**Hand-over after the customer visit: 90 mm class FPV quadcopter**

The customer is a small workshop that builds hobby flying kits and sells them from a catalogue to model clubs and hobby shops. They want a palm-sized camera quadcopter, flown through goggles, for beginners on indoor club evenings. They expect to sell 250 a year. It must be cheap. There is no money for dedicated tooling, and one person assembles everything.

What the clubs need:

- 90 mm class, measured diagonally between rotor shafts. Ready to fly, it goes into a case 135 × 135 × 50 mm inside.
- Under 65 g ready to fly.
- Hovering time of 0.08 h, just under five minutes, from one 3.7 V lithium polymer pack. The clubs own chargers for these.
- 5 g of spare lift for a tag or lights. With that aboard, full throttle must still lift 1.8 times the weight.
- Beginners hold full throttle until the pack is empty. Nothing may soften or work loose.
- It stands level on a desk or hall floor and takes off from there.
- It should survive a 1 m fall onto a hard floor.
- Packs are changed by hand, without tools. One pull must cut all power.
- Club members change a worn motor themselves, without soldering.
- Control on 2.4 GHz and picture on 5.8 GHz, to suit the clubs' transmitters and goggles, over 40 m.
- Set-up through the clubs' micro-USB leads, with the pack fitted. The largest moulded plug measures 10.6 × 8.5 mm.

## Design

## What the numbers ask for

A 90 mm diagonal puts the shafts on a square of 90 × cos 45° = 63.6 mm. I aim for 55 g, so each rotor carries 0.135 N in a hover. With 5 g more aboard, full throttle must lift 1.8 × 60 = 108 g. The hard cases are a whole charge at full throttle, which heats the motors, and a 1 m fall onto one corner, with 0.055 × 9.81 × 1 = 0.54 J to absorb.

## Rotors: as large as the square allows

Brushless motors would last longer but need a three-phase driver each. Coreless brushed motors need one switch each, which suits a cheap craft, provided they can be changed. I take the 8.5 × 20 mm size with direct drive.

At 2.2 A a motor gives about 1.4 mN m at 31,000 rpm, or 4.5 W from 8.1 W, and a 55 mm propeller then lifts about 30 g. Four lift 120 g. Stall torque is 6 A × 0.68 = 4 mN m, ample for starting.

| Propeller | Full-throttle lift at 60 g | Hover at 55 g | Verdict |
|---|---|---|---|
| 40 mm | 97 g, 1.6 times | 4.0 A, 3.7 min | fails both |
| 55 mm | 120 g, 2.0 times | 3.0 A, 5.0 min | chosen |
| 60 mm | more | less current | leaves no gap to the video aerial's stem |

The hover current comes from an ideal power of 4 × 0.135 N × 4.9 m/s = 2.6 W. Propeller efficiency of 0.47 and motor efficiency of 0.56 make that 10 W, and the camera adds 1.1 W. At equal shaft power, lift goes with diameter to the power 2/3 and hover power with 1/diameter, which gives the 40 mm row. The 55 mm blades clear the stem by 2.5 mm. Diagonal pairs turn alike, so the torques cancel and yaw can be steered.

## A battery that leaves the craft standing

Hung underneath, the pack becomes the foot the craft stands on. Strapped on top at the same balance point, its front end stands 1.3 mm behind the channel button of the camera unit, so no finger gets in. So the pack goes inside, in a tunnel under a domed deck, with the controller above it. The price is a flat pack, 42 × 25 × 4.3 mm, which is harder to find than a thick one.

310 mAh with a fifth held back gives 0.31 × 0.8 / 3.0 = 0.083 h. Full throttle draws 4 × 2.2 + 0.3 = 9.1 A, and 4 × 2.8 + 0.3 = 11.5 A from a full pack at 4.2 V, against 14 A steady. Four motors starting together take 24 A against 28 A in bursts.

The tunnel is 25.8 mm wide. A 1 mm shelf parts pack from controller, and a 1.2 mm floor at the rear ties the arms together below the pack. Between floor and shelf there are 5.0 mm for pack and foam pad, together 4.8 mm. A rubber band, hooked on two deck pegs, runs under the pack and presses it up. The band's lowest face is 0.5 mm above the table.

## One frame, no fasteners

A cut carbon plate is stiffer, but needs separate motor holders, a battery tray and a camera mount, all fitted by the one assembler. Moulding needs a tool that 250 a year won't pay for. One printed frame does all these jobs.

## Gripping a hot motor

Each motor loses 8.1 − 4.5 = 3.6 W at full throttle, and I estimate its can at 90 °C after a whole charge. PETG softens near 80 °C; ABS holds to about 100 °C.

Glue would hold the can but prevent its replacement. Instead each can is pushed into a slit sleeve with a bore of 8.4 mm, so the sleeve springs open by 0.1 mm. Printed bores aren't accurate enough for that, so they are reamed. The wall is 1.45 mm and the gripping length 9.0 mm. An undercut at the foot gives the reamer its run-out and keeps the can off the stiff wall by the ledge. The bore is also eased beside the slit, where the arm would make the push too hard.

## Leads that come out with the motor

The slit continues as a channel along the arm, 1.8 mm wide. Two 0.6 mm leads lie side by side in it, and their flat 1.3 mm plug passes on edge. A hatch of 20.4 × 24.4 mm in the shelf lets a finger press the plugs into the controller from below. The camera has a three-way plug, so no motor plug can be mistaken for it.

The battery has 22 AWG leads and a plug rated 15 A steady, 30 A in bursts. The motor plugs carry 3 A steady, so the controller must allow the 6 A starting current only for about 0.1 s.

## A lens that gets hit first

The camera is bought with its transmitter and aerial. Its two 19 × 14 mm boards stand in a 19.6 mm wide cradle that looks up by 6°, since the craft flies nose down. A U-shaped rib stands between the boards with 0.15 mm of play each side, and two ribs stand behind the rear board. A knock on the lens therefore goes into the frame, not the joining pins. Silicone only keeps the boards down.

The receiver's aerial is a 31 mm wire, a quarter wave at 2.4 GHz, trailing aft in free air.

## Pieces and how they are made

| Piece | Material | Process | What it asks of the shape |
|---|---|---|---|
| Frame | ABS | filament printing, flat on its underside; bores drilled and reamed | 45° feet; supports leave through hatch and tunnel mouth |
| Controller, 25 × 35 × 0.8 | FR4 | etched; machine-placed parts on one side | parts face down to the hatch |
| Foam tape, 2 | foam, 1 mm | laser cut | plain outline |
| Cell pad | foam, 0.5 mm | laser cut | plain outline |
| Motors, propellers, camera unit, pack, connectors, band | – | bought | stock sizes |

The three deck holes and two shallow seams are plain cuts in the dome.

## Building and mending it

1. Print the frame, push out the supports and ream the sleeves.
2. Solder the battery posts, capacitor, battery pigtail and receiver wire to the controller, tape it, slide it in from the rear 0.9 mm low, against its stop, and press it up to the deck.
3. Push in the motors, lay their leads and slide the plugs into the hatch.
4. Lower the camera into its cradle, its plug through the window first, and glue it.
5. Press up all five plugs; test motor order and direction without propellers.
6. Push on the propellers with the motors supported from below.
7. Slide in the pack with its pad, hook on the band and join the battery plug.

To change a motor, take out the pack, pull that plug through the hatch, and draw motor and leads out upward.

## Check against the brief

The propeller guards and the larger pack called for below aren't yet in the model that follows, and its release waits for both; the verdicts are for the craft without them.

| Target | Verdict |
|---|---|
| 90 mm class | Met: 90 mm between shafts |
| Case 135 × 135 × 50 | Met: 63.6 + 55 = 119 mm square swept, about 44 high |
| Under 65 g | Met on estimated masses: frame 14.5, motors 20.8, propellers 1.4, camera 4.5, pack and connectors 10.5, controller 3, rest under 1; about 55 g |
| 0.08 h hover on 3.7 V | 0.083 h worked out; thin margin, to be tested |
| 1.8 times lift with 5 g | 120 / 60 = 2.0 worked out; thrust to be tested. There is no mount for the 5 g yet; a place near the balance point has to be worked out |
| Full throttle for a whole charge | To be tested with the larger pack, which heats the motors for longer: the grip on a hot can decides it |
| Stands level | Met: the frame's flat underside is the foot, and nothing reaches below it; the band stays 0.5 mm higher and the battery plug ends level with it |
| 1 m fall | Missed on paper: about 76 MPa estimated in an undamped side fall on one sleeve, against roughly 40 MPa for ABS. The frame may crack locally. In a side fall the propeller guards must meet the floor before the sleeves do and give enough to bring this well under 40 MPa, which has to be worked out and then tested by dropping; so has a tilted fall onto one sleeve's foot, which guards at blade height don't shield |
| Pack by hand, one pull cuts power | Met: the band unhooks from its pegs, and all current passes through the one battery plug. Whether the clubs' chargers take this A30 plug has to be asked |
| Motor without soldering | No soldering: the 1.3 mm plug passes the 1.8 mm channel. That members can do it by hand isn't shown: the force to push a can in or draw it out, up to about 55 N by estimate, is to be tested, and the bore eased further if fingers can't manage it |
| 40 m range | To be tested. The bands are right, 2.4 GHz for control and 5.8 GHz for the picture, but the clubs must still tell us their transmitters' protocol and their goggles' channels |
| Micro-USB, pack fitted | Width met: the 11.4 mm slot leaves 0.4 mm each side; height to be tested. The socket itself isn't in the model yet and has to be drawn in first |
| Cheap | Not costed yet: bought parts, printing and assembly time at 250 a year have to be added up before release |

Two more weak spots. The propellers have no guards, which saves mass but leaves fingers exposed. Each must get one round its outer side, within the 8 mm that the case leaves there. With only 0.003 h of hover to spare, a larger pack has to be worked out as well, a longer one since the tunnel has no width or height to spare. Its place has to be worked out with the micro-USB plug: the largest moulding, 8.5 mm high on a socket under the controller, reaches down to about 4.2 mm above the table. The present pack has only its taped end there, 3.8 mm high, but a longer one would bring its full thickness, 5.9 mm high, under the plug. Together the guards and the larger pack may add at most 120 / 1.8 − 60 = 6.7 g, and less if thrust, measured with the guards on, falls short of 120 g. And hovering runs at 31,000 × √(55/120) = 21,000 rpm, or 350 Hz, between frame resonances that I estimate at 307 and 373 Hz. With the full 6.7 g added it rises to 31,000 × √(61.7/120) = 22,200 rpm, or 370 Hz, and the guards shift the resonances too. These have to be worked out again, and shake in the picture needs a test with guards and larger pack aboard.

design.py (build123d, millimetres) builds the pieces and their assembly, and ends with product, the parts list, where each made piece names the folder of its shop programs. Its other words: bodies: what moves as one, the first standing still; joins: how the copies of a body hold; joints: a tree, each at 0 in the pose drawn; cables: drawn only; order: each copy with the way it comes from, and how far; show: about six seconds of the product at work; in_place: wound, tied or threaded where it sits; yearly: how many are made in a year; spec: the ratings, loads, sizes and flows of such a product; drives: what moves each axis; tools: tool points with their payload; balances: it walks, flies, swims or balances. Part 1 of 2:

FILE: design.py
"""Micro FPV quadcopter, 90 mm class: a printed frame, four coreless motors, a bare camera and a cloverleaf aerial.

The nose points to -y, and +x is the craft's left.
"""
import math

from build123d import *


ON_BASE = (Align.CENTER, Align.CENTER, Align.MIN)
AFT = (Align.CENTER, Align.MIN, Align.MIN)
FROM_FACE = (Align.CENTER, Align.MIN, Align.CENTER)
TO_FACE = (Align.CENTER, Align.MAX, Align.CENTER)

# Rotors: name, side (+1 left), end (+1 rear), sense from above (+1 anticlockwise), blade angle at rest
WHEELBASE = 90
ARM = WHEELBASE / 2 * math.cos(math.radians(45))
ROTORS = [("front left", 1, -1, -1, 51), ("front right", -1, -1, 1, 127), ("rear right", -1, 1, -1, 153), ("rear left", 1, 1, 1, 55)]

# Frame: the left half of its outline, and the domed deck
NOSE = [(0, -29.1), (13, -29.3), (20, -30.1), (25, -31.3), (30, -33)]
FLANK = [(33, -29), (25, -23.7), (20, -19), (16.3, -12.5), (14.8, -4), (16, 3.5), (19.5, 10.3), (24, 16.3), (29, 22.3), (34, 28)]
TAIL = [(0, 17), (10, 18.6), (20, 23.5), (25, 27.5), (29, 31.5)]
DOME_R, DOME_TOP, DOME_Y = 155, 13.6, -2
EDGE_R, BLEND_R, FOOT_CHAMFER = 1.5, 3, 0.5
DECK_HOLES = [(6.5, 4), (-2, 6), (-11.5, 8)]  # y, diameter
NOTCH_X, NOTCH_Y, NOTCH_L, NOTCH_R = -4.5, 14.9, 11, 1.2
SLEEVE_D, SLEEVE_H, SLEEVE_FUNNEL, SLEEVE_RIM_R = 11.3, 15.4, 0.7, 0.4
SLEEVE_BORE = 8.4  # the slit sleeve springs open by 0.1 on the 8.5 x 20 motor can, and still grips it hot
BORE_RELIEF_D, BORE_RELIEF_SHIFT = 7.4, 0.9  # eases the bore beside the slit, where the arm is stiff: a motor goes in and out with 55 N
UNDERCUT_D, UNDERCUT_H = 8.8, 2  # at the bore's foot: the reamer runs out here, and the can is free of the stiff wall at the ledge
FOOT_IN, FOOT_H, FOOT_SHIFT, FOOT_RUN_OUT = 1.5, 3, 1.4, 0.05  # the sleeves' round feet leave the bed at 45 degrees
SEAT_Z, SEAT_HOLE = 3, 6.5  # ledge under the motor, open for its leads
SEAM_X, SEAM_W, SEAM_DEPTH = 13.1, 0.4, 0.2  # a seam runs along the deck over each wall of the tunnel
CHANNEL_W = 1.8  # takes a motor's leads from above, and its flat plug on edge
CHANNEL_MOUTH_X, CHANNEL_MOUTH_Y = 13.2, {-1: -18.4, 1: 12.3}  # where the front and the rear channels meet the tunnel
CHANNEL_RUN_ON = {-1: 3, 1: -0.4}  # how far they run past that place
CHANNEL_FLOOR = 0.8  # its height at the sleeve
CHANNEL_SILL = {-1: 6.2, 1: 5.4}  # and at the tunnel; the rear plugs pass under the controller's parts
CHANNEL_RAMP = {-1: (4.5, 12), 1: (6.5, 20)}  # it climbs between these distances from the shaft
CHANNEL_GATE = 8  # under the deck each channel runs on through the shelf, so that its plug comes out in the hatch
BRIDGE_L, BRIDGE_TOP = 2.5, 11.2  # the last of each rear channel has a floor that ties the arm's halves
TUNNEL_W, TUNNEL_FRONT, TUNNEL_TOP, DECK_MIN = 25.8, -18.2, 11.6, 1  # room for controller and cell
SHELF_Z, SHELF_T = 6.2, 1  # parts controller from cell, which bears on it at the front, along both sides and at the rear
HATCH_W, HATCH_FRONT, HATCH_REAR, HATCH_R = 20.4, -16, 8.4, 3  # in the shelf: a finger reaches all five plugs from below
USB_SLOT_W = 11.4  # in the shelf: passes the micro-USB B socket, and the 10.6 x 8.5 overmould of its plug
TIE_T, TIE_R, MOUTH_FLARE = 1.2, 5, 1.2  # a floor behind the hatch ties the rear arms under the cell; the mouth flares to lead the cell in
STOP_W = 8.6  # the controller slides forward against this block
CRADLE_W, CRADLE_WALL, CRADLE_DEPTH = 19.6, 1.8, 8.3  # takes a camera board of up to 19.5 x 14
CRADLE_SLOT_END, CRADLE_SLOT_W, CRADLE_SLOT_L = -22.3, 1.6, 11
CRADLE_NOTCH_L, CRADLE_NOTCH_Z, CRADLE_EDGE_R = 3, 7, 0.6
RIB_SIDE, RIB_FLOOR, RIB_H, RIB_PLAY, RIB_LEAD_IN = 1, 1.6, 8, 0.15, 0.5  # a U-shaped rib stands between the camera's two boards
BACKSTOP_X, BACKSTOP_W = 6, 2.4  # two more ribs stand behind the transmitter and take a knock on the lens
WINDOW_W, WINDOW_H = 5.4, 2.6  # passes the camera's plug
PEG_W, PEG_T, PEG_X, PEG_Y, PEG_TOP, PEG_LEAN = 3.2, 2, 10.5, 0.6, 15, 0.6

# Coreless brushed motor 8520, from the foot of its can
CAN_D, CAN_L, CAN_WALL, CAN_LID, CAN_EDGE_R = 8.5, 20, 0.4, 0.6, 0.4
CAN_HOLE_D, CAN_HOLE_R, CAN_HOLE_ANGLE = 0.9, 2.8, 45
STEM_D, STEM_FOOT, BOSS_H = 2.6, 6.5, 0.6  # centre sleeve for magnet and bushes
SHAFT_D, SHAFT_OUT = 1, 5
BUSH_D, BUSH_L, BUSH_BORE = 1.9, 2.5, 1.04
MAGNET_D, MAGNET_L = 6.2, 12
COIL_D, COIL_BORE, COIL_FOOT, COIL_L = 7.3, 6.6, 4.2, 13.5
COMMUTATOR_D, COMMUTATOR_FOOT, FLANGE_T = 1.8, 1.5, 1
WASHER_D, WASHER_T = 2.2, 1.2
END_PLUG_H, END_PLUG_FLOOR, END_PLUG_WALL, LEAD_R = 3.6, 1, 0.7, 2
BRUSH_T, BRUSH_W, BRUSH_L, BRUSH_Z = 0.1, 1, 3, 2.2

# Stock propeller 55 mm, from the foot of its hub
PROP_D, PROP_GAP = 55, 0.6
HUB_D, HUB_FOOT_D, HUB_H, BLADE_Z = 4.2, 3.9, 7.3, 3.8
PROP_BORE, PROP_BORE_DEPTH = 0.98, 4.8  # stock bores are 0.02 to 0.05 under the 1 mm shaft; pushed on by thumb
PROP_MOUTH_D, PROP_MOUTH_ANGLE = 1.4, 30  # the tapered mouth leaves 3.6 of grip
BLADE_LAND = 0.25
# Blade stations: radius, width in plan, pitch angle, thickness
BLADE = [(1, 3.2, 22, 1.1), (3.5, 4.7, 21, 1.05), (7, 6.3, 19, 1), (11, 7.2, 17, 0.95), (15, 7.4, 14.5, 0.9), (19, 6.9, 12.5, 0.9),
         (22.5, 5.9, 11, 0.85), (25, 4.5, 10, 0.8), (26.7, 2.7, 9, 0.7), (PROP_D / 2, 0.8, 9, 0.5)]

# Camera unit, from the middle of the sensor board's face
CAMERA_AT, CAMERA_TILT = (0, -27.8, 9.4), 6
CAMERA_W, CAMERA_H, CAMERA_T = 19, 14, 0.6
VTX_Y, VTX_T = 5.4, 0.8
TAB_X, TAB_W, TAB_H, TAB_R = -3.5, 4.8, 3, 1
HOLDER_W, HOLDER_H, HOLDER_D, HOLDER_L = 8, 3, 7.8, 5
LENS_THREAD = 7  # M7 lens mount
LENS_D, LENS_NECK_D, LENS_NECK, LENS_L, LENS_RIM, LENS_RECESS = 9.8, 8.8, 6.4, 10.6, 0.8, 1.3
GLASS_D, GLASS_T, GLASS_BULGE = 4, 1.5, 0.5
BEZEL_D, BEZEL_H = 5.4, 0.3
SENSOR_W, SENSOR_T = 4.6, 0.8
CHIP_SMALL, CHIP_LARGE, CRYSTAL = (0.55, 0.5, 1.1), (1.6, 0.7, 0.8), (2.4, 0.7, 3)
SMALL_CHIPS = [(-7, -5), (-5.9, -5), (-4.8, -5), (-3.6, -5.2), (-2.4, -5.2), (-5.2, 5.7), (-5, 3.6), (-5, 1.2), (3.1, 5.9), (4.2, 5.9), (7.5, 6), (5.8, 1.6), (6.8, 1.6)]
DARK_CHIPS = [(-3.8, 5.7), (-2.5, 5.7), (-1.2, 5.7), (5.4, 6.1), (7.7, 4.2), (6, -5), (7.2, -5)]
LARGE_CHIPS = [(1.3, 5.4), (6.1, 4.8), (6.1, 3.4)]
CRYSTAL_AT = (-5.5, -1.8)
PIN_D, PIN_X, PIN_PITCH, PIN_COUNT, PIN_PROUD = 0.5, 8.2, 1, 4, 0.5
SWITCH, SWITCH_AT, BUTTON_D, BUTTON_L = (4, 1.1, 2.4), (5.5, 4.8), 1.4, 0.5  # pressed from behind, above the deck
RF_CAN, RF_CAN_AT = (8, 1.4, 7), (-1, -1.5)

# Its aerial: RG316 stem and four lobes of one wavelength at 5.8 GHz, from the middle of the tab's top edge
COAX_D, BRAID_D, DIELECTRIC_D, COAX_TAIL, COAX_JACKET = 2.5, 2, 1.5, 2.8, (0.6, 12.2)
COLLAR_D, COLLAR_T, COLLAR_Z = 5.5, 0.5, 13.1
TIP_D, TIP_FOOT, TIP_TOP = 3.8, 15.2, 18.8
WIRE_D, LOBE_START, LOBE_SLANT, LOBE_AZIMUTH = 0.8, 1.1, 44, -40
LOBE = [("FEED", 12.2), ("BEND", 104, 1.2), ("BEND", 67, 18.5), ("TURN", 12), ("BEND", 109, 1.2), ("FEED", 10.8)]

# Controller, parts downward
BOARD_W, BOARD_L, BOARD_T, BOARD_FRONT, BOARD_R = 25, 35, 0.8, -15.5, 1
BOARD_CORNER, BOARD_PLAY, BOARD_LIFT = 2, 0.1, 0.9  # it slides in over the shelf and is then lifted onto its tape
TAPE_W, TAPE_L, TAPE_T, TAPE_R, TAPE_X, TAPE_Y = 5, 18, 1, 1, 6.8, -3
BOARD_TOP = TUNNEL_TOP - TAPE_T
BOARD_FACE = BOARD_TOP - BOARD_T
# Molex Pico-EZmate 78171 and 78172: the flat plug is pressed in square to the board, and its leads lie along it
SOCKET_PITCH, SOCKET_SIDES, SOCKET_L, SOCKET_H = 1.2, 3, 4.5, 1.45  # the sides are what it is wider than its row of contacts
SOCKET_WALL, SOCKET_FLOOR, PLUG_T, PLUG_KEY, PLUG_GRIP = 0.45, 0.25, 1.3, 0.7, 0.02
MOTOR_WAYS, CAMERA_WAYS = 2, 3  # the camera's middle way is empty, so that no motor fits its socket
SOCKET_X, SOCKET_Y = 5.9, {-1: -13.9, 1: 5.5}  # middle of the face where the leads leave, front and rear
POST_D, POST_X, POST_Y, POST_PITCH, POST_UP = 1, -8.1, 18, 2.2, 1.2
POST_HOLE, POST_DOWN, POST_COLLAR_D, POST_COLLAR_T = 1.3, 1.5, 1.7, 0.3
BULK, BULK_AT = (1.6, 3.2, 1.2), (-11.2, 16.85)

# Cell, band and leads
CELL_W, CELL_L, CELL_T, CELL_EDGE_R = 25, 42, 4.3, 1
CELL_FRONT = TUNNEL_FRONT
TERRACE_L, TERRACE_T = 3, 2.2  # the pouch's taped end
PAD_W, PAD_L, PAD_T, PAD_R, PAD_SQUEEZE = 24, 37, 0.5, 1, 0.15  # grips the shelf and shields the pouch
CELL_Z = SHELF_Z + PAD_SQUEEZE - PAD_T - CELL_T
BAND_W, BAND_T, BAND_EDGE_R, BAND_SWERVE_R = 1.5, 1.2, 0.3, 6  # stretched from 80 to 140 round, 2.4 N in a strand
BAND_SQUEEZE = 0.15  # it presses the cell against the shelf with 3 N
BAND_FLANK = {1: (15.5, 1.8), -1: (14.8, -4.6)}  # where the rear and the front strand cross the waist
BAND_GROOVE_Y, BAND_GROOVE_L, BAND_GROOVE_H, BAND_GROOVE_R = -1.4, 10.6, 2.4, 1.2  # lets the band bear on the cell, off the floor
A30_W, A30_H, A30_PITCH, A30_SOCKET_L, A30_PLUG_IN, A30_PLUG_OUT = 6, 3.2, 2, 6, 4, 3  # A30 battery connector
BATTERY_PLUG_AT = (-1, 30, 0)
LEAD_D, BATTERY_LEAD_D, RX_AERIAL_D = 0.6, 1.6, 0.5  # the motors' own leads are 28 AWG, the battery's 22 AWG
LEAD_BEND = 3.1  # bend radius, in diameters
CAMERA_PADS = (-3.2, -5)  # on the back of the transmitter
PIGTAIL_TURN = {1: (-18, 2.2), -1: (-15.5, 4)}  # x, z of plus and minus: slack for pulling the battery plug
PIGTAIL_RISE = {1: (-11.6, 21.4, 7.4), -1: (-9, 21.4, 7.4)}  # where they pass over the cell's shoulder
CELL_TAB_X = 8.2
RX_FEED, RELIEF_D, RELIEF_H = (10.4, 18.2), 2.4, 1.2  # at the board's rear edge, under a bead of silicone
RX_AERIAL_L, RX_AERIAL_LEVEL = 31, 2.5  # a quarter wave at 2.4 GHz; it leaves the board level
RX_AERIAL_OUT, RX_AERIAL_DROOP = 24, 15  # then it trails in free air, clear of cell, motors and propellers


def mirrored(half):
    """A symmetric row of points, from its left half."""
    return [(-x, y) for x, y in half[:0:-1]] + half


def deck_z(x, y):
    """Height of the domed deck."""
    return DOME_TOP - DOME_R + math.sqrt(DOME_R**2 - x**2 - (y - DOME_Y) ** 2)


def rounded(points, radii):
    """A path with round corners, as (point, heading) at its ends and at both ends of each bend."""
    points = [Vector(p) for p in points]
    ways = [(b - a).normalized() for a, b in zip(points, points[1:])]
    path = [(points[0], ways[0])]
    for corner, before, after, radius in zip(points[1:], ways, ways[1:], radii):
        reach = radius * math.tan(math.radians(before.get_angle(after) / 2))
        path += [(corner - before * reach, before), (corner + after * reach, after)]
    return path + [(points[-1], ways[-1])]


def swept_path(stations):
    """Straights and arcs through (point, heading) stations."""
    with BuildLine() as path:
        for (start, heading), (end, next_heading) in zip(stations, stations[1:]):
            if heading.get_angle(next_heading) < 0.01:
                Line(start, end)
            else:
                TangentArc(start, end, tangent=heading)
    return path.wire()


def arm_place(side, end):
    """On a motor's axis at the floor, with x along its lead channel."""
    shaft = Vector(side * ARM, end * ARM)
    return Plane(shaft, x_dir=Vector(side * CHANNEL_MOUTH_X, CHANNEL_MOUTH_Y[end]) - shaft, z_dir=(0, 0, 1))


def channel_length(end):
    return math.hypot(ARM - CHANNEL_MOUTH_X, end * ARM - CHANNEL_MOUTH_Y[end])


DOME_CENTRE = (0, DOME_Y, DOME_TOP - DOME_R)
ARMS = [arm_place(side, end) for _, side, end, _, _ in ROTORS]
CAMERA = Pos(CAMERA_AT) * Rot(-CAMERA_TILT, 0, 0)
AERIAL = CAMERA * Pos(TAB_X, VTX_Y + VTX_T + BRAID_D / 2, CAMERA_H / 2 + TAB_H)
CONTROLLER = Pos(0, 0, BOARD_TOP) * Rot(0, 180, 0)
PROP_Z = SEAT_Z + CAN_L + BOSS_H + PROP_GAP
LEAD_Z = BOARD_FACE - SOCKET_FLOOR - PLUG_T / 2
RX_AERIAL_Z = BOARD_FACE - RX_AERIAL_D / 2


def tunnel_room():
    """The controller's bay above the shelf and the cell's below it; both open aft, and to the floor at the hatch."""
    with BuildPart() as tunnel:
        mouth = TAIL[1][1]
        with BuildSketch():
            Polygon(*mirrored([(0, TUNNEL_FRONT), (TUNNEL_W / 2, TUNNEL_FRONT), (TUNNEL_W / 2, mouth), (TUNNEL_W / 2 + 2 * MOUTH_FLARE, mouth + 4 * MOUTH_FLARE)]), align=None)
        extrude(amount=SHELF_Z)
        with Locations((0, TUNNEL_FRONT, 0)):
            Box(TUNNEL_W, WHEELBASE / 2, TUNNEL_TOP, align=AFT)
        with Locations(DOME_CENTRE):
            Sphere(DOME_R - DECK_MIN, rotation=(90, 0, 0), mode=Mode.INTERSECT)

        # Shelf, with the controller's stop on its front end
        with BuildSketch(Plane.XY.offset(SHELF_Z)):
            Rectangle(WHEELBASE, WHEELBASE)
            with Locations((0, (HATCH_FRONT + HATCH_REAR) / 2)):
                RectangleRounded(HATCH_W, HATCH_REAR - HATCH_FRONT, HATCH_R, mode=Mode.SUBTRACT)
            Rectangle(USB_SLOT_W, WHEELBASE, align=(Align.CENTER, Align.MIN), mode=Mode.SUBTRACT)
        extrude(amount=SHELF_T, mode=Mode.SUBTRACT)
        with Locations((0, TUNNEL_FRONT, SHELF_Z)):
            Box(STOP_W, BOARD_FRONT - BOARD_PLAY - TUNNEL_FRONT, TUNNEL_TOP, align=AFT, mode=Mode.SUBTRACT)

        # Floor round the hatch's corners and behind it
        with BuildSketch():
            Rectangle(WHEELBASE, WHEELBASE)
            with Locations((0, (TUNNEL_FRONT + HATCH_REAR) / 2)):
                RectangleRounded(TUNNEL_W, HATCH_REAR - TUNNEL_FRONT, TIE_R, mode=Mode.SUBTRACT)
        extrude(amount=TIE_T, mode=Mode.SUBTRACT)
    return tunnel.part


def cradle_room():
    """The camera's pocket, in the camera's own axes; ribs part it into a groove for each board."""
    floor = Plane.XY.offset(-CAMERA_H / 2)
    with BuildPart() as ribs:
        with BuildSketch(floor):
            with Locations((0, (CAMERA_T + VTX_Y) / 2)):
                Rectangle(CRADLE_W + 2 * RIB_LEAD_IN, VTX_Y - CAMERA_T - 2 * RIB_PLAY)
            with Locations(*[(side * BACKSTOP_X, VTX_Y + VTX_T + RIB_PLAY) for side in (1, -1)]):
                Rectangle(BACKSTOP_W, CRADLE_DEPTH / 2, align=(Align.CENTER, Align.MIN))
        extrude(amount=RIB_H)
        chamfer(ribs.edges().group_by(Axis.Z)[-1].filter_by(Axis.X), RIB_LEAD_IN)
        with Locations(floor.offset(RIB_FLOOR)):
            Box(CRADLE_W - 2 * RIB_SIDE, VTX_Y, RIB_H, align=AFT, mode=Mode.SUBTRACT)
    with BuildPart() as room:
        with Locations(floor):
            Box(CRADLE_W, 2 * CRADLE_DEPTH, CAMERA_H, align=ON_BASE)
        add(ribs.part, mode=Mode.SUBTRACT)
    return room.part


def make_frame():
    tunnel, cradle = tunnel_room(), cradle_room()
    with BuildPart() as seams:
        with Locations(*[(side * SEAM_X, TUNNEL_FRONT, 0) for side in (1, -1)]):
            Box(SEAM_W, NOTCH_Y - TUNNEL_FRONT, DOME_TOP, align=AFT)
        with Locations(DOME_CENTRE):
            Sphere(DOME_R - SEAM_DEPTH, rotation=(90, 0, 0), mode=Mode.SUBTRACT)

    with BuildPart() as frame:
        # Body and arms under one dome
        with BuildSketch():
            with BuildLine():
                Spline(mirrored(NOSE))
                Spline(mirrored(TAIL))
                for side in (1, -1):
                    nose, *flank, tail = [(side * x, y) for x, y in (NOSE[-1], *FLANK, TAIL[-1])]
                    Line(nose, flank[0])
                    Spline(flank)
                    Line(flank[-1], tail)
            make_face()
        extrude(amount=SLEEVE_H)
        with Locations(DOME_CENTRE):
            Sphere(DOME_R, rotation=(90, 0, 0), mode=Mode.INTERSECT)
        fillet(frame.faces().filter_by(GeomType.SPHERE).edges().filter_by(lambda e: e.length > SLEEVE_D), EDGE_R)

        # Motor sleeves, blended into the arms
        with Locations(*ARMS):
            Cylinder(SLEEVE_D / 2, SLEEVE_H, rotation=(0, 0, 180), align=ON_BASE)

        def at_arm_root(edge):
            middle = edge @ 0.5
            on_sleeve = abs(math.hypot(abs(middle.X) - ARM, abs(middle.Y) - ARM) - SLEEVE_D / 2) < 0.01
            return on_sleeve and 0.1 < middle.Z < DOME_TOP and math.hypot(middle.X, middle.Y) < WHEELBASE / 2

        fillet(frame.edges().filter_by(at_arm_root), BLEND_R)
        fillet(frame.edges().group_by(Axis.Z)[-1], SLEEVE_RIM_R)

        # Slots between the cradle's walls and the arms
        slot_x = CRADLE_W / 2 + CRADLE_WALL + CRADLE_SLOT_W / 2
        with BuildSketch():
            with Locations(*[(side * slot_x, CRADLE_SLOT_END - CRADLE_SLOT_L / 2) for side in (1, -1)]):
                SlotOverall(CRADLE_SLOT_L, CRADLE_SLOT_W, rotation=90)
        extrude(amount=DOME_TOP, mode=Mode.SUBTRACT)
        slot_sides = frame.faces().filter_by(Axis.X)
        fillet(slot_sides.edges().filter_by(lambda e: (e @ 0.5).Z > 0.1 and (e @ 0.5).Y < CRADLE_SLOT_END - CRADLE_SLOT_W), CRADLE_EDGE_R)
        chamfer(frame.faces().sort_by(Axis.Z)[0].edges(), FOOT_CHAMFER)

        # Round feet on the sleeves' outer sides
        for arm in ARMS:
            rim = SLEEVE_D / 2 + FOOT_SHIFT + FOOT_RUN_OUT
            with BuildSketch(arm * Pos(FOOT_SHIFT, 0, 0) * Plane.YZ.location):
                with BuildLine():
                    TangentArc((rim - FOOT_IN, 0), (rim, FOOT_H), tangent=(1, 1))
                    Polyline((rim, FOOT_H), (rim, 0), (rim - FOOT_IN, 0))
                make_face()
            revolve(axis=Axis(arm.from_local_coords((FOOT_SHIFT, 0, 0)), (0, 0, 1)), revolution_arc=180, mode=Mode.SUBTRACT)

        # Motor bores
        with Locations(*[arm.offset(SLEEVE_H) for arm in ARMS]):
            CounterSinkHole(SLEEVE_BORE / 2, SLEEVE_BORE / 2 + SLEEVE_FUNNEL, depth=SLEEVE_H - SEAT_Z, counter_sink_angle=60)
            Hole(SEAT_HOLE / 2)
            with Locations((BORE_RELIEF_SHIFT, 0)):
                Hole(BORE_RELIEF_D / 2, depth=SLEEVE_H - SEAT_Z)

        with Locations(*[arm.offset(SEAT_Z) for arm in ARMS]):
            Cylinder(UNDERCUT_D / 2, UNDERCUT_H, align=ON_BASE, mode=Mode.SUBTRACT)
            with Locations((0, 0, UNDERCUT_H)):
                Cone(UNDERCUT_D / 2, 0, UNDERCUT_D / 2, align=ON_BASE, mode=Mode.SUBTRACT)

        # Lead channels, which also slit the sleeves; under them the arms are solid
        for arm, (_, _, end, _, _) in zip(ARMS, ROTORS):
            low, high = CHANNEL_FLOOR, CHANNEL_SILL[end]
            length, gate = channel_length(end) + CHANNEL_RUN_ON[end], channel_length(end) + CHANNEL_GATE
            with BuildSketch(arm * Plane.XZ.location):
                Polygon((0, low), (CHANNEL_RAMP[end][0], low), (CHANNEL_RAMP[end][1], high), (gate, high), (gate, BOARD_FACE),
                        (length, BOARD_FACE), (length, SLEEVE_H), (0, SLEEVE_H), align=None)
                if end > 0:
                    with Locations((length, BRIDGE_TOP)):
                        Rectangle(BRIDGE_L, BRIDGE_TOP - BOARD_FACE, align=Align.MAX, mode=Mode.SUBTRACT)
            extrude(amount=CHANNEL_W / 2, both=True, mode=Mode.SUBTRACT)

        # Tunnel for controller and cell, and the seams and openings of the deck above it
        add([tunnel, seams.part], mode=Mode.SUBTRACT)
        with BuildSketch(Plane.XY.offset(BOARD_FACE)):
            for y, diameter in DECK_HOLES:
                with Locations((0, y)):
                    Circle(diameter / 2)
            with Locations((NOTCH_X, NOTCH_Y)):
                RectangleRounded(TUNNEL_W / 2 + NOTCH_X, NOTCH_L, NOTCH_R, align=(Align.MAX, Align.MIN))
        extrude(amount=DOME_TOP, mode=Mode.SUBTRACT)

        # Camera cradle: a tilted seat between two walls, and a window into the tunnel
        with Locations(CAMERA):
            add(cradle, mode=Mode.SUBTRACT)
        with Locations((0, CRADLE_SLOT_END, CRADLE_NOTCH_Z)):
            Box(2 * slot_x, CRADLE_NOTCH_L, DOME_TOP, align=(Align.CENTER, Align.MAX, Align.MIN), mode=Mode.SUBTRACT)
        with Locations((0, TUNNEL_FRONT, SHELF_Z + SHELF_T)):
            Box(WINDOW_W, CRADLE_DEPTH, WINDOW_H, align=ON_BASE, mode=Mode.SUBTRACT)

        # Pegs that lean inward, and the groove for the band
        foot, neck = deck_z(PEG_X + PEG_T, PEG_Y) - PEG_LEAN, PEG_TOP - PEG_LEAN
        outline = [(PEG_X + PEG_T, foot), (PEG_X + PEG_T, neck - PEG_LEAN), (PEG_X + PEG_LEAN, PEG_TOP), (PEG_X - PEG_LEAN, PEG_TOP), (PEG_X, neck), (PEG_X, foot)]
        with BuildSketch(Plane.XZ.offset(-PEG_Y)):
            Polygon(*outline, align=None)
            mirror(about=Plane.YZ)
        extrude(amount=PEG_W / 2, both=True)
        with BuildSketch(Plane.YZ):
            with Locations((BAND_GROOVE_Y, 0)):
                RectangleRounded(BAND_GROOVE_L, 2 * BAND_GROOVE_H, BAND_GROOVE_R)
        extrude(amount=ARM, both=True, mode=Mode.SUBTRACT)
    return frame.part


def blade_section(radius, width, pitch, thickness, sense):
    """A flat-bottomed aerofoil across the blade; the leading edge is the high one."""
    slope = math.tan(math.radians(pitch))

    def point(ahead, up):
        return (radius, sense * ahead, BLADE_Z + slope * ahead + up - BLADE_LAND / 2)

    with BuildLine() as outline:
        Polyline(point(width / 2, BLADE_LAND), point(width / 2, 0), point(-width / 2, 0), point(-width / 2, BLADE_LAND))
        ThreePointArc(point(-width / 2, BLADE_LAND), point(0, thickness), point(width / 2, BLADE_LAND))
    return Face(outline.wire())


def propeller(sense):
    with BuildPart() as blade:
        loft([blade_section(*station, sense) for station in BLADE])
    with BuildPart() as prop:
        with BuildSketch(Plane.YZ):
            with BuildLine():
                shoulder = HUB_H - HUB_D / 2
                Polyline((0, HUB_H), (0, 0), (HUB_FOOT_D / 2, 0), (HUB_D / 2, 2 * BLADE_Z - shoulder), (HUB_D / 2, shoulder))
                RadiusArc((HUB_D / 2, shoulder), (0, HUB_H), -HUB_D / 2)
            make_face()
        revolve(axis=Axis.Z)
        with PolarLocations(0, 2):
            add(blade.part)
        with Locations(Plane.XY.reverse()):
            CounterSinkHole(PROP_BORE / 2, PROP_MOUTH_D / 2, depth=PROP_BORE_DEPTH, counter_sink_angle=PROP_MOUTH_ANGLE)
    return prop.part


def make_propeller_cw():
    return propeller(-1)


def make_propeller_ccw():
    return propeller(1)


def ring(outside, bore, foot, height):
    with BuildPart() as part:
        with BuildSketch(Plane.XY.offset(foot)):
            Circle(outside / 2)
            Circle(bore / 2, mode=Mode.SUBTRACT)
        extrude(amount=height)
    return part.part


def make_motor_can():
    with BuildPart() as can:
        Cylinder(CAN_D / 2, CAN_L, align=ON_BASE)
        fillet(can.edges().sort_by(Axis.Z)[-1], CAN_EDGE_R)
        Cylinder(CAN_D / 2 - CAN_WALL, CAN_L - CAN_LID, align=ON_BASE, mode=Mode.SUBTRACT)
        with Locations((0, 0, STEM_FOOT)):
            Cylinder(STEM_D / 2, CAN_L + BOSS_H - STEM_FOOT, align=ON_BASE)
        Hole(BUSH_D / 2)
        with PolarLocations(CAN_HOLE_R, 2, start_angle=CAN_HOLE_ANGLE):
            Hole(CAN_HOLE_D / 2)
    return can.part


def make_motor_magnet():
    return ring(MAGNET_D, STEM_D, STEM_FOOT, MAGNET_L)


def make_motor_bush():
    return ring(BUSH_D, BUSH_BORE, 0, BUSH_L)


def make_motor_end_plug():
    with BuildPart() as plug:
        Cylinder(CAN_D / 2 - CAN_WALL, END_PLUG_H, align=ON_BASE)
        with Locations((0, 0, END_PLUG_FLOOR)):
            Cylinder(CAN_D / 2 - CAN_WALL - END_PLUG_WALL, END_PLUG_H, align=ON_BASE, mode=Mode.SUBTRACT)
            with PolarLocations(0, 2), Locations(*[(hand * (BRUSH_L - BRUSH_W), COMMUTATOR_D / 2 + BRUSH_T) for hand in (1, -1)]):
                Box(BRUSH_W, BRUSH_W, END_PLUG_H - END_PLUG_FLOOR, align=(Align.CENTER, Align.MIN, Align.MIN))
    return plug.part


def make_motor_brush():
    with BuildPart() as brush:
        with Locations((0, COMMUTATOR_D / 2, BRUSH_Z)):
            Box(BRUSH_L, BRUSH_T, BRUSH_W, align=AFT)
    return brush.part


def make_motor_shaft():
    with BuildPart() as shaft:
        with Locations((0, 0, END_PLUG_FLOOR)):
            Cylinder(SHAFT_D / 2, CAN_L + BOSS_H + SHAFT_OUT - END_PLUG_FLOOR, align=ON_BASE)
        chamfer(shaft.edges().filter_by(GeomType.CIRCLE), SHAFT_D / 10)
    return shaft.part


def make_motor_coil():
    return ring(COIL_D, COIL_BORE, COIL_FOOT, COIL_L)


def make_motor_commutator():
    with BuildPart() as commutator:
        add(ring(COMMUTATOR_D, SHAFT_D, COMMUTATOR_FOOT, COIL_FOOT - COMMUTATOR_FOOT))
        add(ring(COIL_BORE, SHAFT_D, COIL_FOOT, FLANGE_T))
    return commutator.part


def make_motor_washer():
    return ring(WASHER_D, SHAFT_D, COIL_FOOT + FLANGE_T, WASHER_T)


PINS = [(PIN_X, (k - (PIN_COUNT - 1) / 2) * PIN_PITCH) for k in range(PIN_COUNT)]


def make_camera_board():
    with BuildPart() as board:
        with BuildSketch(Plane.XZ):
            Rectangle(CAMERA_W, CAMERA_H)
            with Locations(*PINS):
                Circle(PIN_D / 2, mode=Mode.SUBTRACT)
        extrude(amount=-CAMERA_T)
    return board.part


def make_transmitter_board():
    with BuildPart() as board:
        with BuildSketch(Plane.XZ.offset(-VTX_Y)) as outline:
            Rectangle(CAMERA_W, CAMERA_H)
            with Locations((TAB_X, CAMERA_H / 2)):
                Rectangle(TAB_W, 2 * TAB_H)
            fillet(outline.vertices().group_by(Axis.Y)[1].sort_by(Axis.X)[1:-1], TAB_R)
            with Locations(*PINS):
                Circle(PIN_D / 2, mode=Mode.SUBTRACT)
        extrude(amount=-VTX_T)
    return board.part


def make_camera_pin():
    with BuildPart() as pin:
        with BuildSketch(Plane.XZ.offset(PIN_PROUD)):
            Circle(PIN_D / 2)
        extrude(amount=-(VTX_Y + VTX_T + 2 * PIN_PROUD))
    return pin.part


def chip(size, align=TO_FACE):
    """A surface-mounted part that stands on the plane y = 0."""
    with BuildPart() as part:
        Box(*size, align=align)
        chamfer(part.edges().filter_by(Axis.Y), min(size) / 6)
    return part.part


def make_channel_switch():
    with BuildPart() as switch:
        Box(*SWITCH, align=FROM_FACE)
        with BuildSketch(Plane.XZ.offset(-SWITCH[1])):
            Circle(BUTTON_D / 2)
        extrude(amount=-BUTTON_L)
    return switch.part


def make_lens_holder():
    with BuildPart() as holder:
        with BuildSketch(Plane.XZ):
            RectangleRounded(HOLDER_W, HOLDER_W, LENS_RIM / 2)
        extrude(amount=HOLDER_H)
        with BuildSketch(Plane.XZ):
            Circle(HOLDER_D / 2)
        extrude(amount=HOLDER_L)
        with BuildSketch(Plane.XZ):
            Circle(LENS_THREAD / 2)
        extrude(amount=HOLDER_L, mode=Mode.SUBTRACT)
    return holder.part


def make_lens_barrel():
    floor = LENS_L - LENS_RECESS
    with BuildPart() as barrel:
        with BuildSketch():
            outline = [(GLASS_D / 2, HOLDER_H / 2), (LENS_THREAD / 2, HOLDER_H / 2), (LENS_THREAD / 2, HOLDER_L), (HOLDER_D / 2, HOLDER_L + LENS_RIM / 2),
                       (LENS_NECK_D / 2, LENS_NECK), (LENS_D / 2, floor), (LENS_D / 2, LENS_L), (LENS_D / 2 - LENS_RIM, LENS_L),
                       (LENS_D / 2 - LENS_RIM, floor), (BEZEL_D / 2, floor), (BEZEL_D / 2 - BEZEL_H, floor + BEZEL_H), (GLASS_D / 2, floor + BEZEL_H)]
            Polygon(*[(r, -ahead) for r, ahead in outline[::-1]], align=None)
        revolve(axis=Axis.Y)
        fillet(barrel.edges().filter_by(GeomType.CIRCLE).group_by(Axis.Y)[0], LENS_RIM / 4)
    return barrel.part


def make_lens_glass():
    floor = LENS_L - LENS_RECESS
    with BuildPart() as glass:
        with BuildSketch():
            with BuildLine():
                Polyline((0, -floor - GLASS_BULGE), (0, GLASS_T - floor), (GLASS_D / 2, GLASS_T - floor), (GLASS_D / 2, -floor))
                TangentArc((0, -floor - GLASS_BULGE), (GLASS_D / 2, -floor), tangent=(1, 0))
            make_face()
        revolve(axis=Axis.Y)
    return glass.part


def make_aerial_stem():
    foot, top = COAX_JACKET
    with BuildPart() as stem:
        with BuildSketch(Plane.XZ):
            Polygon((0, foot), (COAX_D / 2, foot), (COAX_D / 2, top), (BRAID_D / 2, top),
                    (BRAID_D / 2, COLLAR_Z + COLLAR_T + WIRE_D), (DIELECTRIC_D / 2, COLLAR_Z + COLLAR_T + WIRE_D), (DIELECTRIC_D / 2, TIP_FOOT), (0, TIP_FOOT), align=None)
        revolve(axis=Axis.Z)
    return stem.part


def make_aerial_foot():
    """The stem's tinned end, with the solder that holds it on the back of the tab."""
    with BuildPart() as foot:
        with BuildSketch(Plane.XY.offset(-COAX_TAIL)):
            with Locations((0, -BRAID_D / 2)):
                Trapezoid(TAB_W, BRAID_D, 55, align=(Align.CENTER, Align.MIN))
        extrude(amount=COAX_TAIL + COAX_JACKET[0])
        chamfer(foot.edges().group_by(Axis.Z)[-1], COAX_JACKET[0] / 2)
    return foot.part


def make_aerial_collar():
    return ring(COLLAR_D, BRAID_D, 0, COLLAR_T)


def lobe_stations():
    """Points and headings along the lobe's wire, which starts along +x on the collar."""
    slant = math.radians(LOBE_SLANT)
    point, heading, toward = Vector(LOBE_START, 0, WIRE_D / 2), Vector(1, 0, 0), Vector(0, math.cos(slant), math.sin(slant))
    stations = [(point, heading)]
    for move, amount, *radius in LOBE:
        if move == "TURN":
            toward = toward.rotate(Axis((0, 0, 0), heading), amount)
            continue
        if move == "FEED":
            point += heading * amount
        else:
            sin, cos = math.sin(math.radians(amount)), math.cos(math.radians(amount))
            point += (heading * sin + toward * (1 - cos)) * radius[0]
            heading, toward = heading * cos + toward * sin, toward * cos - heading * sin
        stations.append((point, heading))
    return stations


def make_aerial_lobe():
    stations = lobe_stations()
    with BuildPart() as lobe:
        with BuildSketch(Plane(stations[0][0], z_dir=stations[0][1])):
            Circle(WIRE_D / 2)
        sweep(path=swept_path(stations))
    return lobe.part


LOBES = [Pos(0, 0, COLLAR_Z + COLLAR_T) * Rot(0, 0, LOBE_AZIMUTH + 90 * k) for k in range(4)]


def make_aerial_tip():
    """The bead of solder on the centre conductor, into which the lobes' upper legs run."""
    lobe = make_aerial_lobe()
    with BuildPart() as tip:
        with Locations((0, 0, TIP_FOOT)):
            Cone(DIELECTRIC_D / 2, TIP_D / 2, TIP_TOP - TIP_FOOT, align=ON_BASE)
        fillet(tip.edges().sort_by(Axis.Z)[-1], WIRE_D)
        with Locations(*LOBES):
            add(lobe, mode=Mode.SUBTRACT)
    return tip.part


def board_outline():
    """The controller's corners, seen from its parts side; the front ones are cut to lead it into its bay."""
    half, rear = BOARD_W / 2, BOARD_FRONT + BOARD_L
    edge = [(half - BOARD_CORNER, BOARD_FRONT), (half, BOARD_FRONT + BOARD_CORNER), (half, rear)]
    return edge + [(-x, y) for x, y in edge[::-1]]


POSTS = [(POST_X + side * POST_PITCH / 2, POST_Y) for side in (-1, 1)]


def make_controller():
    with BuildPart() as board:
        with BuildSketch() as outline:
            Polygon(*board_outline(), align=None)
            fillet(outline.vertices(), BOARD_R)
            with Locations(*[(-x, y) for x, y in POSTS]):
                Circle(POST_HOLE / 2, mode=Mode.SUBTRACT)
        extrude(amount=BOARD_T)
    return board.part


def make_foam_tape():
    with BuildPart() as tape:
        with BuildSketch():
            RectangleRounded(TAPE_W, TAPE_L, TAPE_R)
        extrude(amount=TAPE_T)
    return tape.part


def keyed_section(width, height):
    """The section of a plug: two corners are cut, so that it goes in one way round."""
    with BuildSketch(mode=Mode.PRIVATE) as section:
        Rectangle(width, height)
        chamfer(section.vertices().group_by(Axis.Y)[-1], PLUG_KEY)
    return section.sketch


def flat_plug_section(ways, grip=0):
    width = (ways - 1) * SOCKET_PITCH + SOCKET_SIDES
    return Pos(0, SOCKET_L / 2, SOCKET_FLOOR) * keyed_section(width - 2 * SOCKET_WALL + grip, SOCKET_L - 2 * SOCKET_WALL + grip)


def flat_socket(ways):
    """A tray on z = 0, open upward; the leads leave toward -y through a notch at the origin."""
    row = (ways - 1) * SOCKET_PITCH
    with BuildPart() as socket:
        Box(row + SOCKET_SIDES, SOCKET_L, SOCKET_H, align=AFT)
        extrude(flat_plug_section(ways), amount=SOCKET_H, dir=(0, 0, 1), mode=Mode.SUBTRACT)
        with Locations((0, 0, 2 * SOCKET_FLOOR)):
            Box(row + SOCKET_PITCH, SOCKET_WALL, SOCKET_H, align=AFT, mode=Mode.SUBTRACT)
    return socket.part


def flat_plug(ways):
    with BuildPart() as plug:
        extrude(flat_plug_section(ways, PLUG_GRIP), amount=PLUG_T, dir=(0, 0, 1))
        chamfer(plug.edges().group_by(Axis.Z)[0], SOCKET_FLOOR)
    return plug.part


def make_motor_socket():
    return flat_socket(MOTOR_WAYS)


def make_motor_plug():
    return flat_plug(MOTOR_WAYS)


def make_camera_socket():
    return flat_socket(CAMERA_WAYS)


def make_camera_plug():
    return flat_plug(CAMERA_WAYS)


def battery_plug_section(grip=0):
    return Pos(0, 0, A30_H / 2) * Rot(90, 0, 0) * keyed_section(A30_W - 2 * SOCKET_WALL + grip, A30_H - 2 * SOCKET_WALL)


def make_battery_socket():
    """Its mouth lies at the origin and faces -y."""
    with BuildPart() as socket:
        Box(A30_W, A30_SOCKET_L, A30_H, align=AFT)
        extrude(battery_plug_section(), amount=A30_PLUG_IN, dir=(0, 1, 0), mode=Mode.SUBTRACT)
    return socket.part


def make_battery_plug():
    with BuildPart() as plug:
        extrude(battery_plug_section(PLUG_GRIP), amount=A30_PLUG_IN, dir=(0, 1, 0))
        chamfer(plug.faces().sort_by(Axis.Y)[-1].edges(), SOCKET_WALL / 2)
        Box(A30_W, A30_PLUG_OUT, A30_H, align=(Align.CENTER, Align.MAX, Align.MIN))
    return plug.part


def make_battery_post():
    with BuildPart() as post:
        with Locations((0, 0, -POST_DOWN)):
            Cylinder(POST_D / 2, POST_DOWN + BOARD_T + POST_UP, align=ON_BASE)
        Cylinder(POST_COLLAR_D / 2, POST_COLLAR_T, align=(Align.CENTER, Align.CENTER, Align.MAX))
    return post.part


def make_bulk_capacitor():
    with BuildPart() as capacitor:
        Box(*BULK, align=ON_BASE)
        chamfer(capacitor.edges().group_by(Axis.Z)[-1], BULK[2] / 6)
    return capacitor.part


def make_strain_relief():
    with BuildPart() as bead:
        Cylinder(RELIEF_D / 2, RELIEF_H, align=(Align.CENTER, Align.CENTER, Align.MAX))
        fillet(bead.edges().sort_by(Axis.Z)[0], RELIEF_D / 6)
        with Locations((0, -RX_AERIAL_D, -RX_AERIAL_D)):
            Box(RX_AERIAL_D, RELIEF_D, RX_AERIAL_D, align=AFT, mode=Mode.SUBTRACT)
    return bead.part


def make_cell():
    with BuildPart() as cell:
        Box(CELL_W, CELL_L, CELL_T, align=AFT)
        fillet(cell.edges().filter_by(Axis.Y), CELL_EDGE_R)
        with Locations((0, CELL_L, TERRACE_T)):
            Box(CELL_W, TERRACE_L, CELL_T, align=(Align.CENTER, Align.MAX, Align.MIN), mode=Mode.SUBTRACT)
    return cell.part


def make_cell_pad():
    with BuildPart() as pad:
        with BuildSketch():
            RectangleRounded(PAD_W, PAD_L, PAD_R)
        extrude(amount=PAD_T)
    return pad.part


def make_band():
    """As fitted: round one peg, down the flank in two strands, under the cell and up to the other peg."""
    def strand(end):
        peg = Vector(PEG_X - BAND_W / 2, PEG_Y + end * (PEG_W + BAND_W) / 2)
        flank = Vector(BAND_FLANK[end]) + (BAND_T / 2, 0)
        cell_edge = peg + (flank - peg) * ((CELL_W - CELL_EDGE_R) / 2 - peg.X) / (flank.X - peg.X)
        low = CELL_Z + BAND_SQUEEZE - BAND_T / 2
        way = [(Vector(0, peg.Y), low), (peg, low), (cell_edge, low), (flank, BAND_GROOVE_H - BAND_T / 3),
               (flank, deck_z(flank.X, PEG_Y) + BAND_T / 2), (peg, deck_z(peg.X, PEG_Y) + BAND_T / 2)]
        return [(spot.X, spot.Y, z) for spot, z in way]

    bends = [BAND_SWERVE_R, CELL_EDGE_R + BAND_T / 2, BAND_T, EDGE_R + BAND_T / 2, BAND_W]
    stations = rounded(strand(1) + strand(-1)[::-1], bends + bends[::-1])
    with BuildPart() as band:
        with BuildSketch(Plane(stations[0][0], x_dir=(0, 1, 0), z_dir=(1, 0, 0))):
            RectangleRounded(BAND_W, BAND_T, BAND_EDGE_R)
        sweep(path=swept_path(stations))
        mirror(about=Plane.YZ)
    return band.part


def under_board(x, y, facing):
    """The place of a socket on the controller's parts side; facing is 0 if its leads leave toward the nose, 180 toward the tail."""
    return Pos(x, y, BOARD_FACE) * Rot(0, 0, facing) * Rot(0, 180, 0)


MOTORS = [arm.location * Pos(0, 0, SEAT_Z) for arm in ARMS]
# The brushes trail the commutator, so they stand on one pair of posts in a clockwise motor and on the other in an anticlockwise one
BRUSHES = [motor * Rot(0, 0, angle) * Pos(sense * (BRUSH_L - BRUSH_W) / 2, 0, 0) for motor, (_, _, _, sense, _) in zip(MOTORS, ROTORS) for angle in (0, 180)]
SOCKETS = [under_board(side * SOCKET_X, SOCKET_Y[end], 0 if end < 0 else 180) for _, side, end, _, _ in ROTORS]
CAMERA_PORT = under_board(0, SOCKET_Y[-1], 0)
BATTERY_PORT = Pos(BATTERY_PLUG_AT) * Rot(0, 0, 90)


def propellers(sense):
    return [Pos(side * ARM, end * ARM, PROP_Z) * Rot(0, 0, angle) for _, side, end, turns, angle in ROTORS if turns == sense]


def copies(piece, places):
    return [place * piece for place in places]


def on_camera(spots, y=0):
    return [CAMERA * Pos(x, y, z) for x, z in spots]

if __name__ == "__main__":
    assembly = Compound(children=[
        make_frame(),  # Frame-1
        *copies(make_propeller_cw(), propellers(-1)),  # Propeller CW
        *copies(make_propeller_ccw(), propellers(1)),  # Propeller CCW
        *copies(make_motor_can(), MOTORS),  # Motor can
        *copies(make_motor_magnet(), MOTORS),  # Motor magnet
        *copies(make_motor_bush(), [m * Pos(0, 0, z) for m in MOTORS for z in (STEM_FOOT, CAN_L + BOSS_H - BUSH_L)]),  # Motor bush
        *copies(make_motor_end_plug(), MOTORS),  # Motor end plug
        *copies(make_motor_brush(), BRUSHES),  # Motor brush
        *copies(make_motor_shaft(), MOTORS),  # Motor shaft
        *copies(make_motor_coil(), MOTORS),  # Motor coil
        *copies(make_motor_commutator(), MOTORS),  # Motor commutator
        *copies(make_motor_washer(), MOTORS),  # Motor washer
        CAMERA * make_camera_board(),  # Camera board-1
        CAMERA * make_transmitter_board(),  # Transmitter board-1
        *copies(make_camera_pin(), on_camera(PINS)),  # Camera pin
        CAMERA * chip((SENSOR_W, SENSOR_T, SENSOR_W)),  # Image sensor-1
        *copies(chip(CRYSTAL), on_camera([CRYSTAL_AT])),  # Camera crystal
        *copies(chip(CHIP_SMALL), on_camera(SMALL_CHIPS)),  # Camera capacitor
        *copies(chip(CHIP_SMALL), on_camera(DARK_CHIPS)),  # Camera resistor
        *copies(chip(CHIP_LARGE), on_camera(LARGE_CHIPS)),  # Camera filter
        *copies(chip(RF_CAN), on_camera([RF_CAN_AT], VTX_Y)),  # Transmitter shield
        *copies(make_channel_switch(), on_camera([SWITCH_AT], VTX_Y + VTX_T)),  # Channel switch
        CAMERA * make_lens_holder(),  # Lens holder-1
        CAMERA * make_lens_barrel(),  # Lens barrel-1
        CAMERA * make_lens_glass(),  # Lens glass-1
        AERIAL * make_aerial_foot(),  # Aerial foot-1
        AERIAL * make_aerial_stem(),  # Aerial stem-1
        AERIAL * make_aerial_tip(),  # Aerial tip-1
        AERIAL * Pos(0, 0, COLLAR_Z) * make_aerial_collar(),  # Aerial collar-1
        *copies(make_aerial_lobe(), [AERIAL * lobe for lobe in LOBES]),  # Aerial lobe
        CONTROLLER * make_controller(),  # Controller-1
        *copies(make_foam_tape(), [Pos(side * TAPE_X, TAPE_Y, BOARD_TOP) for side in (1, -1)]),  # Foam tape
        *copies(make_motor_socket(), SOCKETS),  # Motor socket
        *copies(make_motor_plug(), SOCKETS),  # Motor plug
        CAMERA_PORT * make_camera_socket(),  # Camera socket-1
        CAMERA_PORT * make_camera_plug(),  # Camera plug-1
        *copies(make_battery_post(), [Pos(x, y, BOARD_FACE) for x, y in POSTS]),  # Battery post
        Pos(*BULK_AT, BOARD_TOP) * make_bulk_capacitor(),  # Bulk capacitor-1
        Pos(*RX_FEED, BOARD_FACE) * make_strain_relief(),  # Strain relief-1
        Pos(0, CELL_FRONT, CELL_Z) * make_cell(),  # Cell-1
        Pos(0, CELL_FRONT + (CELL_L - TERRACE_L) / 2, CELL_Z + CELL_T) * make_cell_pad(),  # Cell pad-1
        BATTERY_PORT * make_battery_socket(),  # Battery socket-1
        BATTERY_PORT * make_battery_plug(),  # Battery plug-1
        make_band(),  # Band-1
    ])


def cable(points, d, colour):
    stations = rounded(points, [LEAD_BEND * d] * len(points))
    return {"d": d, "finish": f"{colour} rubber", "through": [["frame", list(point), list(heading)] for point, heading in stations]}


def lead_entry(port, ways, pole):
    """Where a lead enters a flat plug; pole is +1 for plus, which is pin 1 on every plug, or -1."""
    return (port * Pos(-pole * (ways - 1) * SOCKET_PITCH / 2, SOCKET_WALL, SOCKET_FLOOR + PLUG_T / 2)).position


def motor_lead(k, pole):
    """From the end plug through the slit, along the channel, over the shelf and into its plug."""
    _, side, end, sense, _ = ROTORS[k]
    low, across, level = CHANNEL_FLOOR + LEAD_D / 2, -pole * CHANNEL_W / 4, SHELF_Z + SHELF_T + LEAD_D
    way = [(LEAD_R - LEAD_D, SEAT_Z), (LEAD_R - LEAD_D, low), (CHANNEL_RAMP[end][0] - LEAD_D / 2, low), (CHANNEL_RAMP[end][1] + LEAD_D, level)]
    points = [ARMS[k].from_local_coords((along, across, z)) for along, z in way]
    contact = lead_entry(SOCKETS[k], MOTOR_WAYS, pole)
    row = SOCKET_Y[end] + end * (LEAD_BEND * LEAD_D + (LEAD_D if abs(contact.X) < SOCKET_X else 0))
    points.append(points[-1] + ARMS[k].x_dir * ((row - points[-1].Y) / ARMS[k].x_dir.Y))
    plus, minus = ("white", "black") if sense > 0 else ("red", "blue")
    return cable([*points, (contact.X, row, LEAD_Z), contact], LEAD_D, plus if pole > 0 else minus)


def camera_lead(pole):
    """From its pad along the back of the transmitter and through the window."""
    contact = lead_entry(CAMERA_PORT, CAMERA_WAYS, pole)
    back, pad_z = VTX_Y + VTX_T + LEAD_D / 2, CAMERA_PADS[1] - pole * SOCKET_PITCH / 2
    level = Plane(CAMERA).to_local_coords(contact)
    level_z = level.Z - (level.Y - back) * math.tan(math.radians(CAMERA_TILT))
    points = [(CAMERA * Pos(x, back, z)).position for x, z in [(CAMERA_PADS[0], pad_z), (contact.X, pad_z), (contact.X, level_z)]]
    return cable(points + [contact], LEAD_D, "red" if pole > 0 else "black")


def battery_leads(pole):
    """From the cell's taped end to its plug, and from the pin socket to its post on the controller."""
    aside = pole * A30_PITCH / 2
    plug_back, socket_back = [(BATTERY_PORT * Pos(aside, y, A30_H / 2)).position for y in (-A30_PLUG_OUT, A30_SOCKET_L)]
    tab = Vector(CELL_TAB_X + aside, CELL_FRONT + CELL_L, CELL_Z + TERRACE_T / 2)
    post = Vector(POST_X - pole * POST_PITCH / 2, POST_Y + POST_D / 2, BOARD_FACE - BATTERY_LEAD_D / 2)
    turn_x, turn_z = PIGTAIL_TURN[pole]
    colour = "red" if pole > 0 else "black"
    return [cable([tab, (tab.X, plug_back.Y, plug_back.Z), plug_back], BATTERY_LEAD_D, colour),
            cable([socket_back, (turn_x, socket_back.Y, turn_z), PIGTAIL_RISE[pole], post], BATTERY_LEAD_D, colour)]


def receiver_aerial():
    feed = Vector(*RX_FEED, RX_AERIAL_Z)
    knee = feed + (0, RX_AERIAL_LEVEL, 0)
    heading = Vector(0, 1, 0).rotate(Axis.X, -RX_AERIAL_DROOP).rotate(Axis.Z, -RX_AERIAL_OUT)
    return cable([feed, knee, knee + heading * (RX_AERIAL_L - RX_AERIAL_LEVEL)], RX_AERIAL_D, "white")


def named(piece, *numbers):
    return [f"{piece}-{n}" for n in numbers]


def every(piece, count):
    return named(piece, *range(1, count + 1))


def stator(n):
    return [f"Motor can-{n}", f"Motor magnet-{n}", f"Motor end plug-{n}", *named("Motor bush", 2 * n - 1, 2 * n), *named("Motor brush", 2 * n - 1, 2 * n)]


def rotor(n):
    return [f"Motor shaft-{n}", f"Motor coil-{n}", f"Motor commutator-{n}", f"Motor washer-{n}"]


def unit(name, material, finish, grams):
    return {"bought": name, "material": material, "finish": finish, "grams": grams}


def spin(turns):
    return {name: sense * 360 * turns[k] for k, (name, _, _, sense, _) in enumerate(ROTORS)}


MOTOR = "coreless brushed motor 8520, 3.7 V 8 W, 52000 rpm, with Pico-EZmate plug, plus on pin 1; a set of two CW (red +, blue -) and two CCW (white +, black -)"
CAMERA_UNIT = "FPV camera with 5.8 GHz 25 mW transmitter and tuned four-lobe cloverleaf aerial, 3.7 V 1.1 W"
# A flight pack has no board that could trip in the air; the controller watches its voltage, and it is charged off the craft
CELL = "lithium polymer flight pack, one pouch cell 3.7 V 310 mAh, 45C (14 A) steady, 90C (28 A) burst, 42 x 25 x 4.3"
MOTOR_NUMBERS = range(1, len(ROTORS) + 1)
PROPS = ["Propeller CW-1", "Propeller CCW-1", "Propeller CW-2", "Propeller CCW-2"]
CAMERA_PARTS = ["Camera board-1", "Transmitter board-1", *every("Camera pin", len(PINS)), "Image sensor-1", "Camera crystal-1",
                *every("Camera capacitor", len(SMALL_CHIPS)), *every("Camera resistor", len(DARK_CHIPS)), *every("Camera filter", len(LARGE_CHIPS)),
                "Transmitter shield-1", "Channel switch-1", "Lens holder-1", "Lens barrel-1", "Lens glass-1", "Aerial foot-1", "Aerial stem-1",
                "Aerial collar-1", "Aerial tip-1", *every("Aerial lobe", len(LOBES))]
UP, DOWN = [0, 0, 1], [0, 0, -1]
STEM_UP = list(Plane(CAMERA).z_dir)

product = {
    "name": "Micro FPV quadcopter X90",
    "yearly": 250,
    "pieces": {
        # ABS keeps its grip on a can that reaches 90 C after a whole charge at full throttle
        "Frame": {"folder": "frame", "material": "ABS", "finish": "#1fa2e4 plastic"},
        "Controller": {"folder": "controller", "material": "FR4", "finish": "black plastic"},
        "Foam tape": {"folder": "foam_tape", "material": "foam", "finish": "black rubber"},
        "Cell pad": {"folder": "cell_pad", "material": "foam", "finish": "black rubber"},
        "Propeller CW": unit("push-on propeller 55 mm, two blades, for a 1 mm shaft, clockwise", "ABS", "black plastic", 0.35),
        "Propeller CCW": unit("push-on propeller 55 mm, two blades, for a 1 mm shaft, anticlockwise", "ABS", "white plastic", 0.35),
        "Motor can": unit(MOTOR, "steel", "nickel", 2),
        "Motor magnet": unit(MOTOR, "neodymium", "nickel", 2.2),
        "Motor bush": unit(MOTOR, "sintered bronze", "bronze", 0.03),
        "Motor end plug": unit(MOTOR, "PA6", "white plastic", 0.1),
        "Motor brush": unit(MOTOR, "phosphor bronze", "bronze", 0.003),
        "Motor shaft": unit(MOTOR, "hardened shaft steel", "steel", 0.15),
        "Motor coil": unit(MOTOR, "copper", "copper", 0.6),
        "Motor commutator": unit(MOTOR, "PA6", "brass", 0.07),
        "Motor washer": unit(MOTOR, "PTFE", "white plastic", 0.01),
        "Camera board": unit(CAMERA_UNIT, "FR4", "#17214d plastic", 0.4),
        "Transmitter board": unit(CAMERA_UNIT, "FR4", "#17160f plastic", 0.7),
        "Camera pin": unit(CAMERA_UNIT, "brass", "tin", 0.012),
        "Image sensor": unit(CAMERA_UNIT, "glass", "#2c2344 plastic", 0.05),
        "Camera crystal": unit(CAMERA_UNIT, "steel", "#c8ac7c paint", 0.02),
        "Camera capacitor": unit(CAMERA_UNIT, "ceramic", "#a09a8c paint", 0.002),
        "Camera resistor": unit(CAMERA_UNIT, "ceramic", "#3c3c3e paint", 0.001),
        "Camera filter": unit(CAMERA_UNIT, "ceramic", "#8d7a55 paint", 0.006),
        "Transmitter shield": unit(CAMERA_UNIT, "steel", "tin", 0.3),
        "Channel switch": unit(CAMERA_UNIT, "PA6", "black plastic", 0.04),
        "Lens holder": unit(CAMERA_UNIT, "PC", "black plastic", 0.15),
        "Lens barrel": unit(CAMERA_UNIT, "PC", "black plastic", 1.1),
        "Lens glass": unit(CAMERA_UNIT, "glass", "#3a3350 plastic", 0.1),
        "Aerial foot": unit(CAMERA_UNIT, "copper", "tin", 0.15),
        "Aerial stem": unit(CAMERA_UNIT, "copper", "#c8917e plastic", 0.25),
        "Aerial collar": unit(CAMERA_UNIT, "brass", "brass", 0.09),
        "Aerial lobe": unit(CAMERA_UNIT, "copper", "copper", 0.22),
        "Aerial tip": unit(CAMERA_UNIT, "tin", "tin", 0.12),
        "Motor socket": unit("Molex Pico-EZmate 78171-0002 socket, 2 pins 1.2 mm, 3 A steady", "PA6", "#e8dfc6 plastic", 0.04),
        "Motor plug": unit("Molex Pico-EZmate 78172-0002 plug, 2 pins 1.2 mm, 3 A steady", "PA6", "black plastic", 0.03),
        "Camera socket": unit("Molex Pico-EZmate 78171-0003 socket, 3 pins 1.2 mm, 2 A steady", "PA6", "#e8dfc6 plastic", 0.05),
        "Camera plug": unit("Molex Pico-EZmate 78172-0003 plug, 3 pins 1.2 mm, 2 A steady", "PA6", "black plastic", 0.04),
        "Battery post": unit("solder post 1 x 3.5, gilt", "brass", "brass", 0.03),
        "Bulk capacitor": unit("tantalum capacitor 47 uF 10 V, case 3216-12", "epoxy", "#cdb78c plastic", 0.03),
        "Strain relief": unit("bead of neutral-cure silicone", "silicone", "white rubber", 0.02),
        "Cell": unit(CELL, "aluminium", "aluminium", 9.6),
        "Battery plug": unit("A30 battery plug, 2 shrouded contacts on 22 AWG leads, 15 A steady, 30 A burst", "PA6", "white plastic", 0.35),
        "Battery socket": unit("A30 pigtail, 2 solid pins on 22 AWG leads, 15 A steady, 30 A burst", "PA6", "white plastic", 0.55),
        "Band": unit("rubber band 40 x 2 x 1.6", "rubber", "black rubber", 0.25),
    },
    "bodies": {"frame": [], **{f"{name} rotor": [*rotor(n), PROPS[n - 1]] for n, (name, *_) in zip(MOTOR_NUMBERS, ROTORS)}},
    "joins": [
        *[[f"Motor can-{n}", "Frame-1", "press"] for n in MOTOR_NUMBERS],
        *[[PROPS[n - 1], f"Motor shaft-{n}", "press"] for n in MOTOR_NUMBERS],
        *[[tape, other, "glue"] for tape in every("Foam tape", 2) for other in ("Frame-1", "Controller-1")],
        *[[part, "Controller-1", "solder"] for part in (*every("Motor socket", 4), "Camera socket-1", *every("Battery post", 2), "Bulk capacitor-1")],
        ["Strain relief-1", "Controller-1", "glue"],
        # The plugs are pushed in by hand and held by their own friction catches
        *[[f"Motor plug-{n}", f"Motor socket-{n}", "press"] for n in MOTOR_NUMBERS],
        ["Camera plug-1", "Camera socket-1", "press"],
        ["Battery plug-1", "Battery socket-1", "press"],
        # The cradle's ribs take the knocks; beads of silicone keep the boards down in their grooves, and aren't drawn
        ["Camera board-1", "Frame-1", "glue"],
        ["Transmitter board-1", "Frame-1", "glue"],
        ["Cell pad-1", "Cell-1", "glue"],
        # The band is an endless loop hooked on the pegs, and the cell is held by its friction
        *[["Band-1", other, "tie"] for other in ("Frame-1", "Cell-1")],
    ],
    "joints": [{"name": name, "type": "hinge", "on": "frame", "moves": f"{name} rotor", "at": [side * ARM, end * ARM, SEAT_Z + CAN_L], "axis": UP}
               for name, side, end, _, _ in ROTORS],
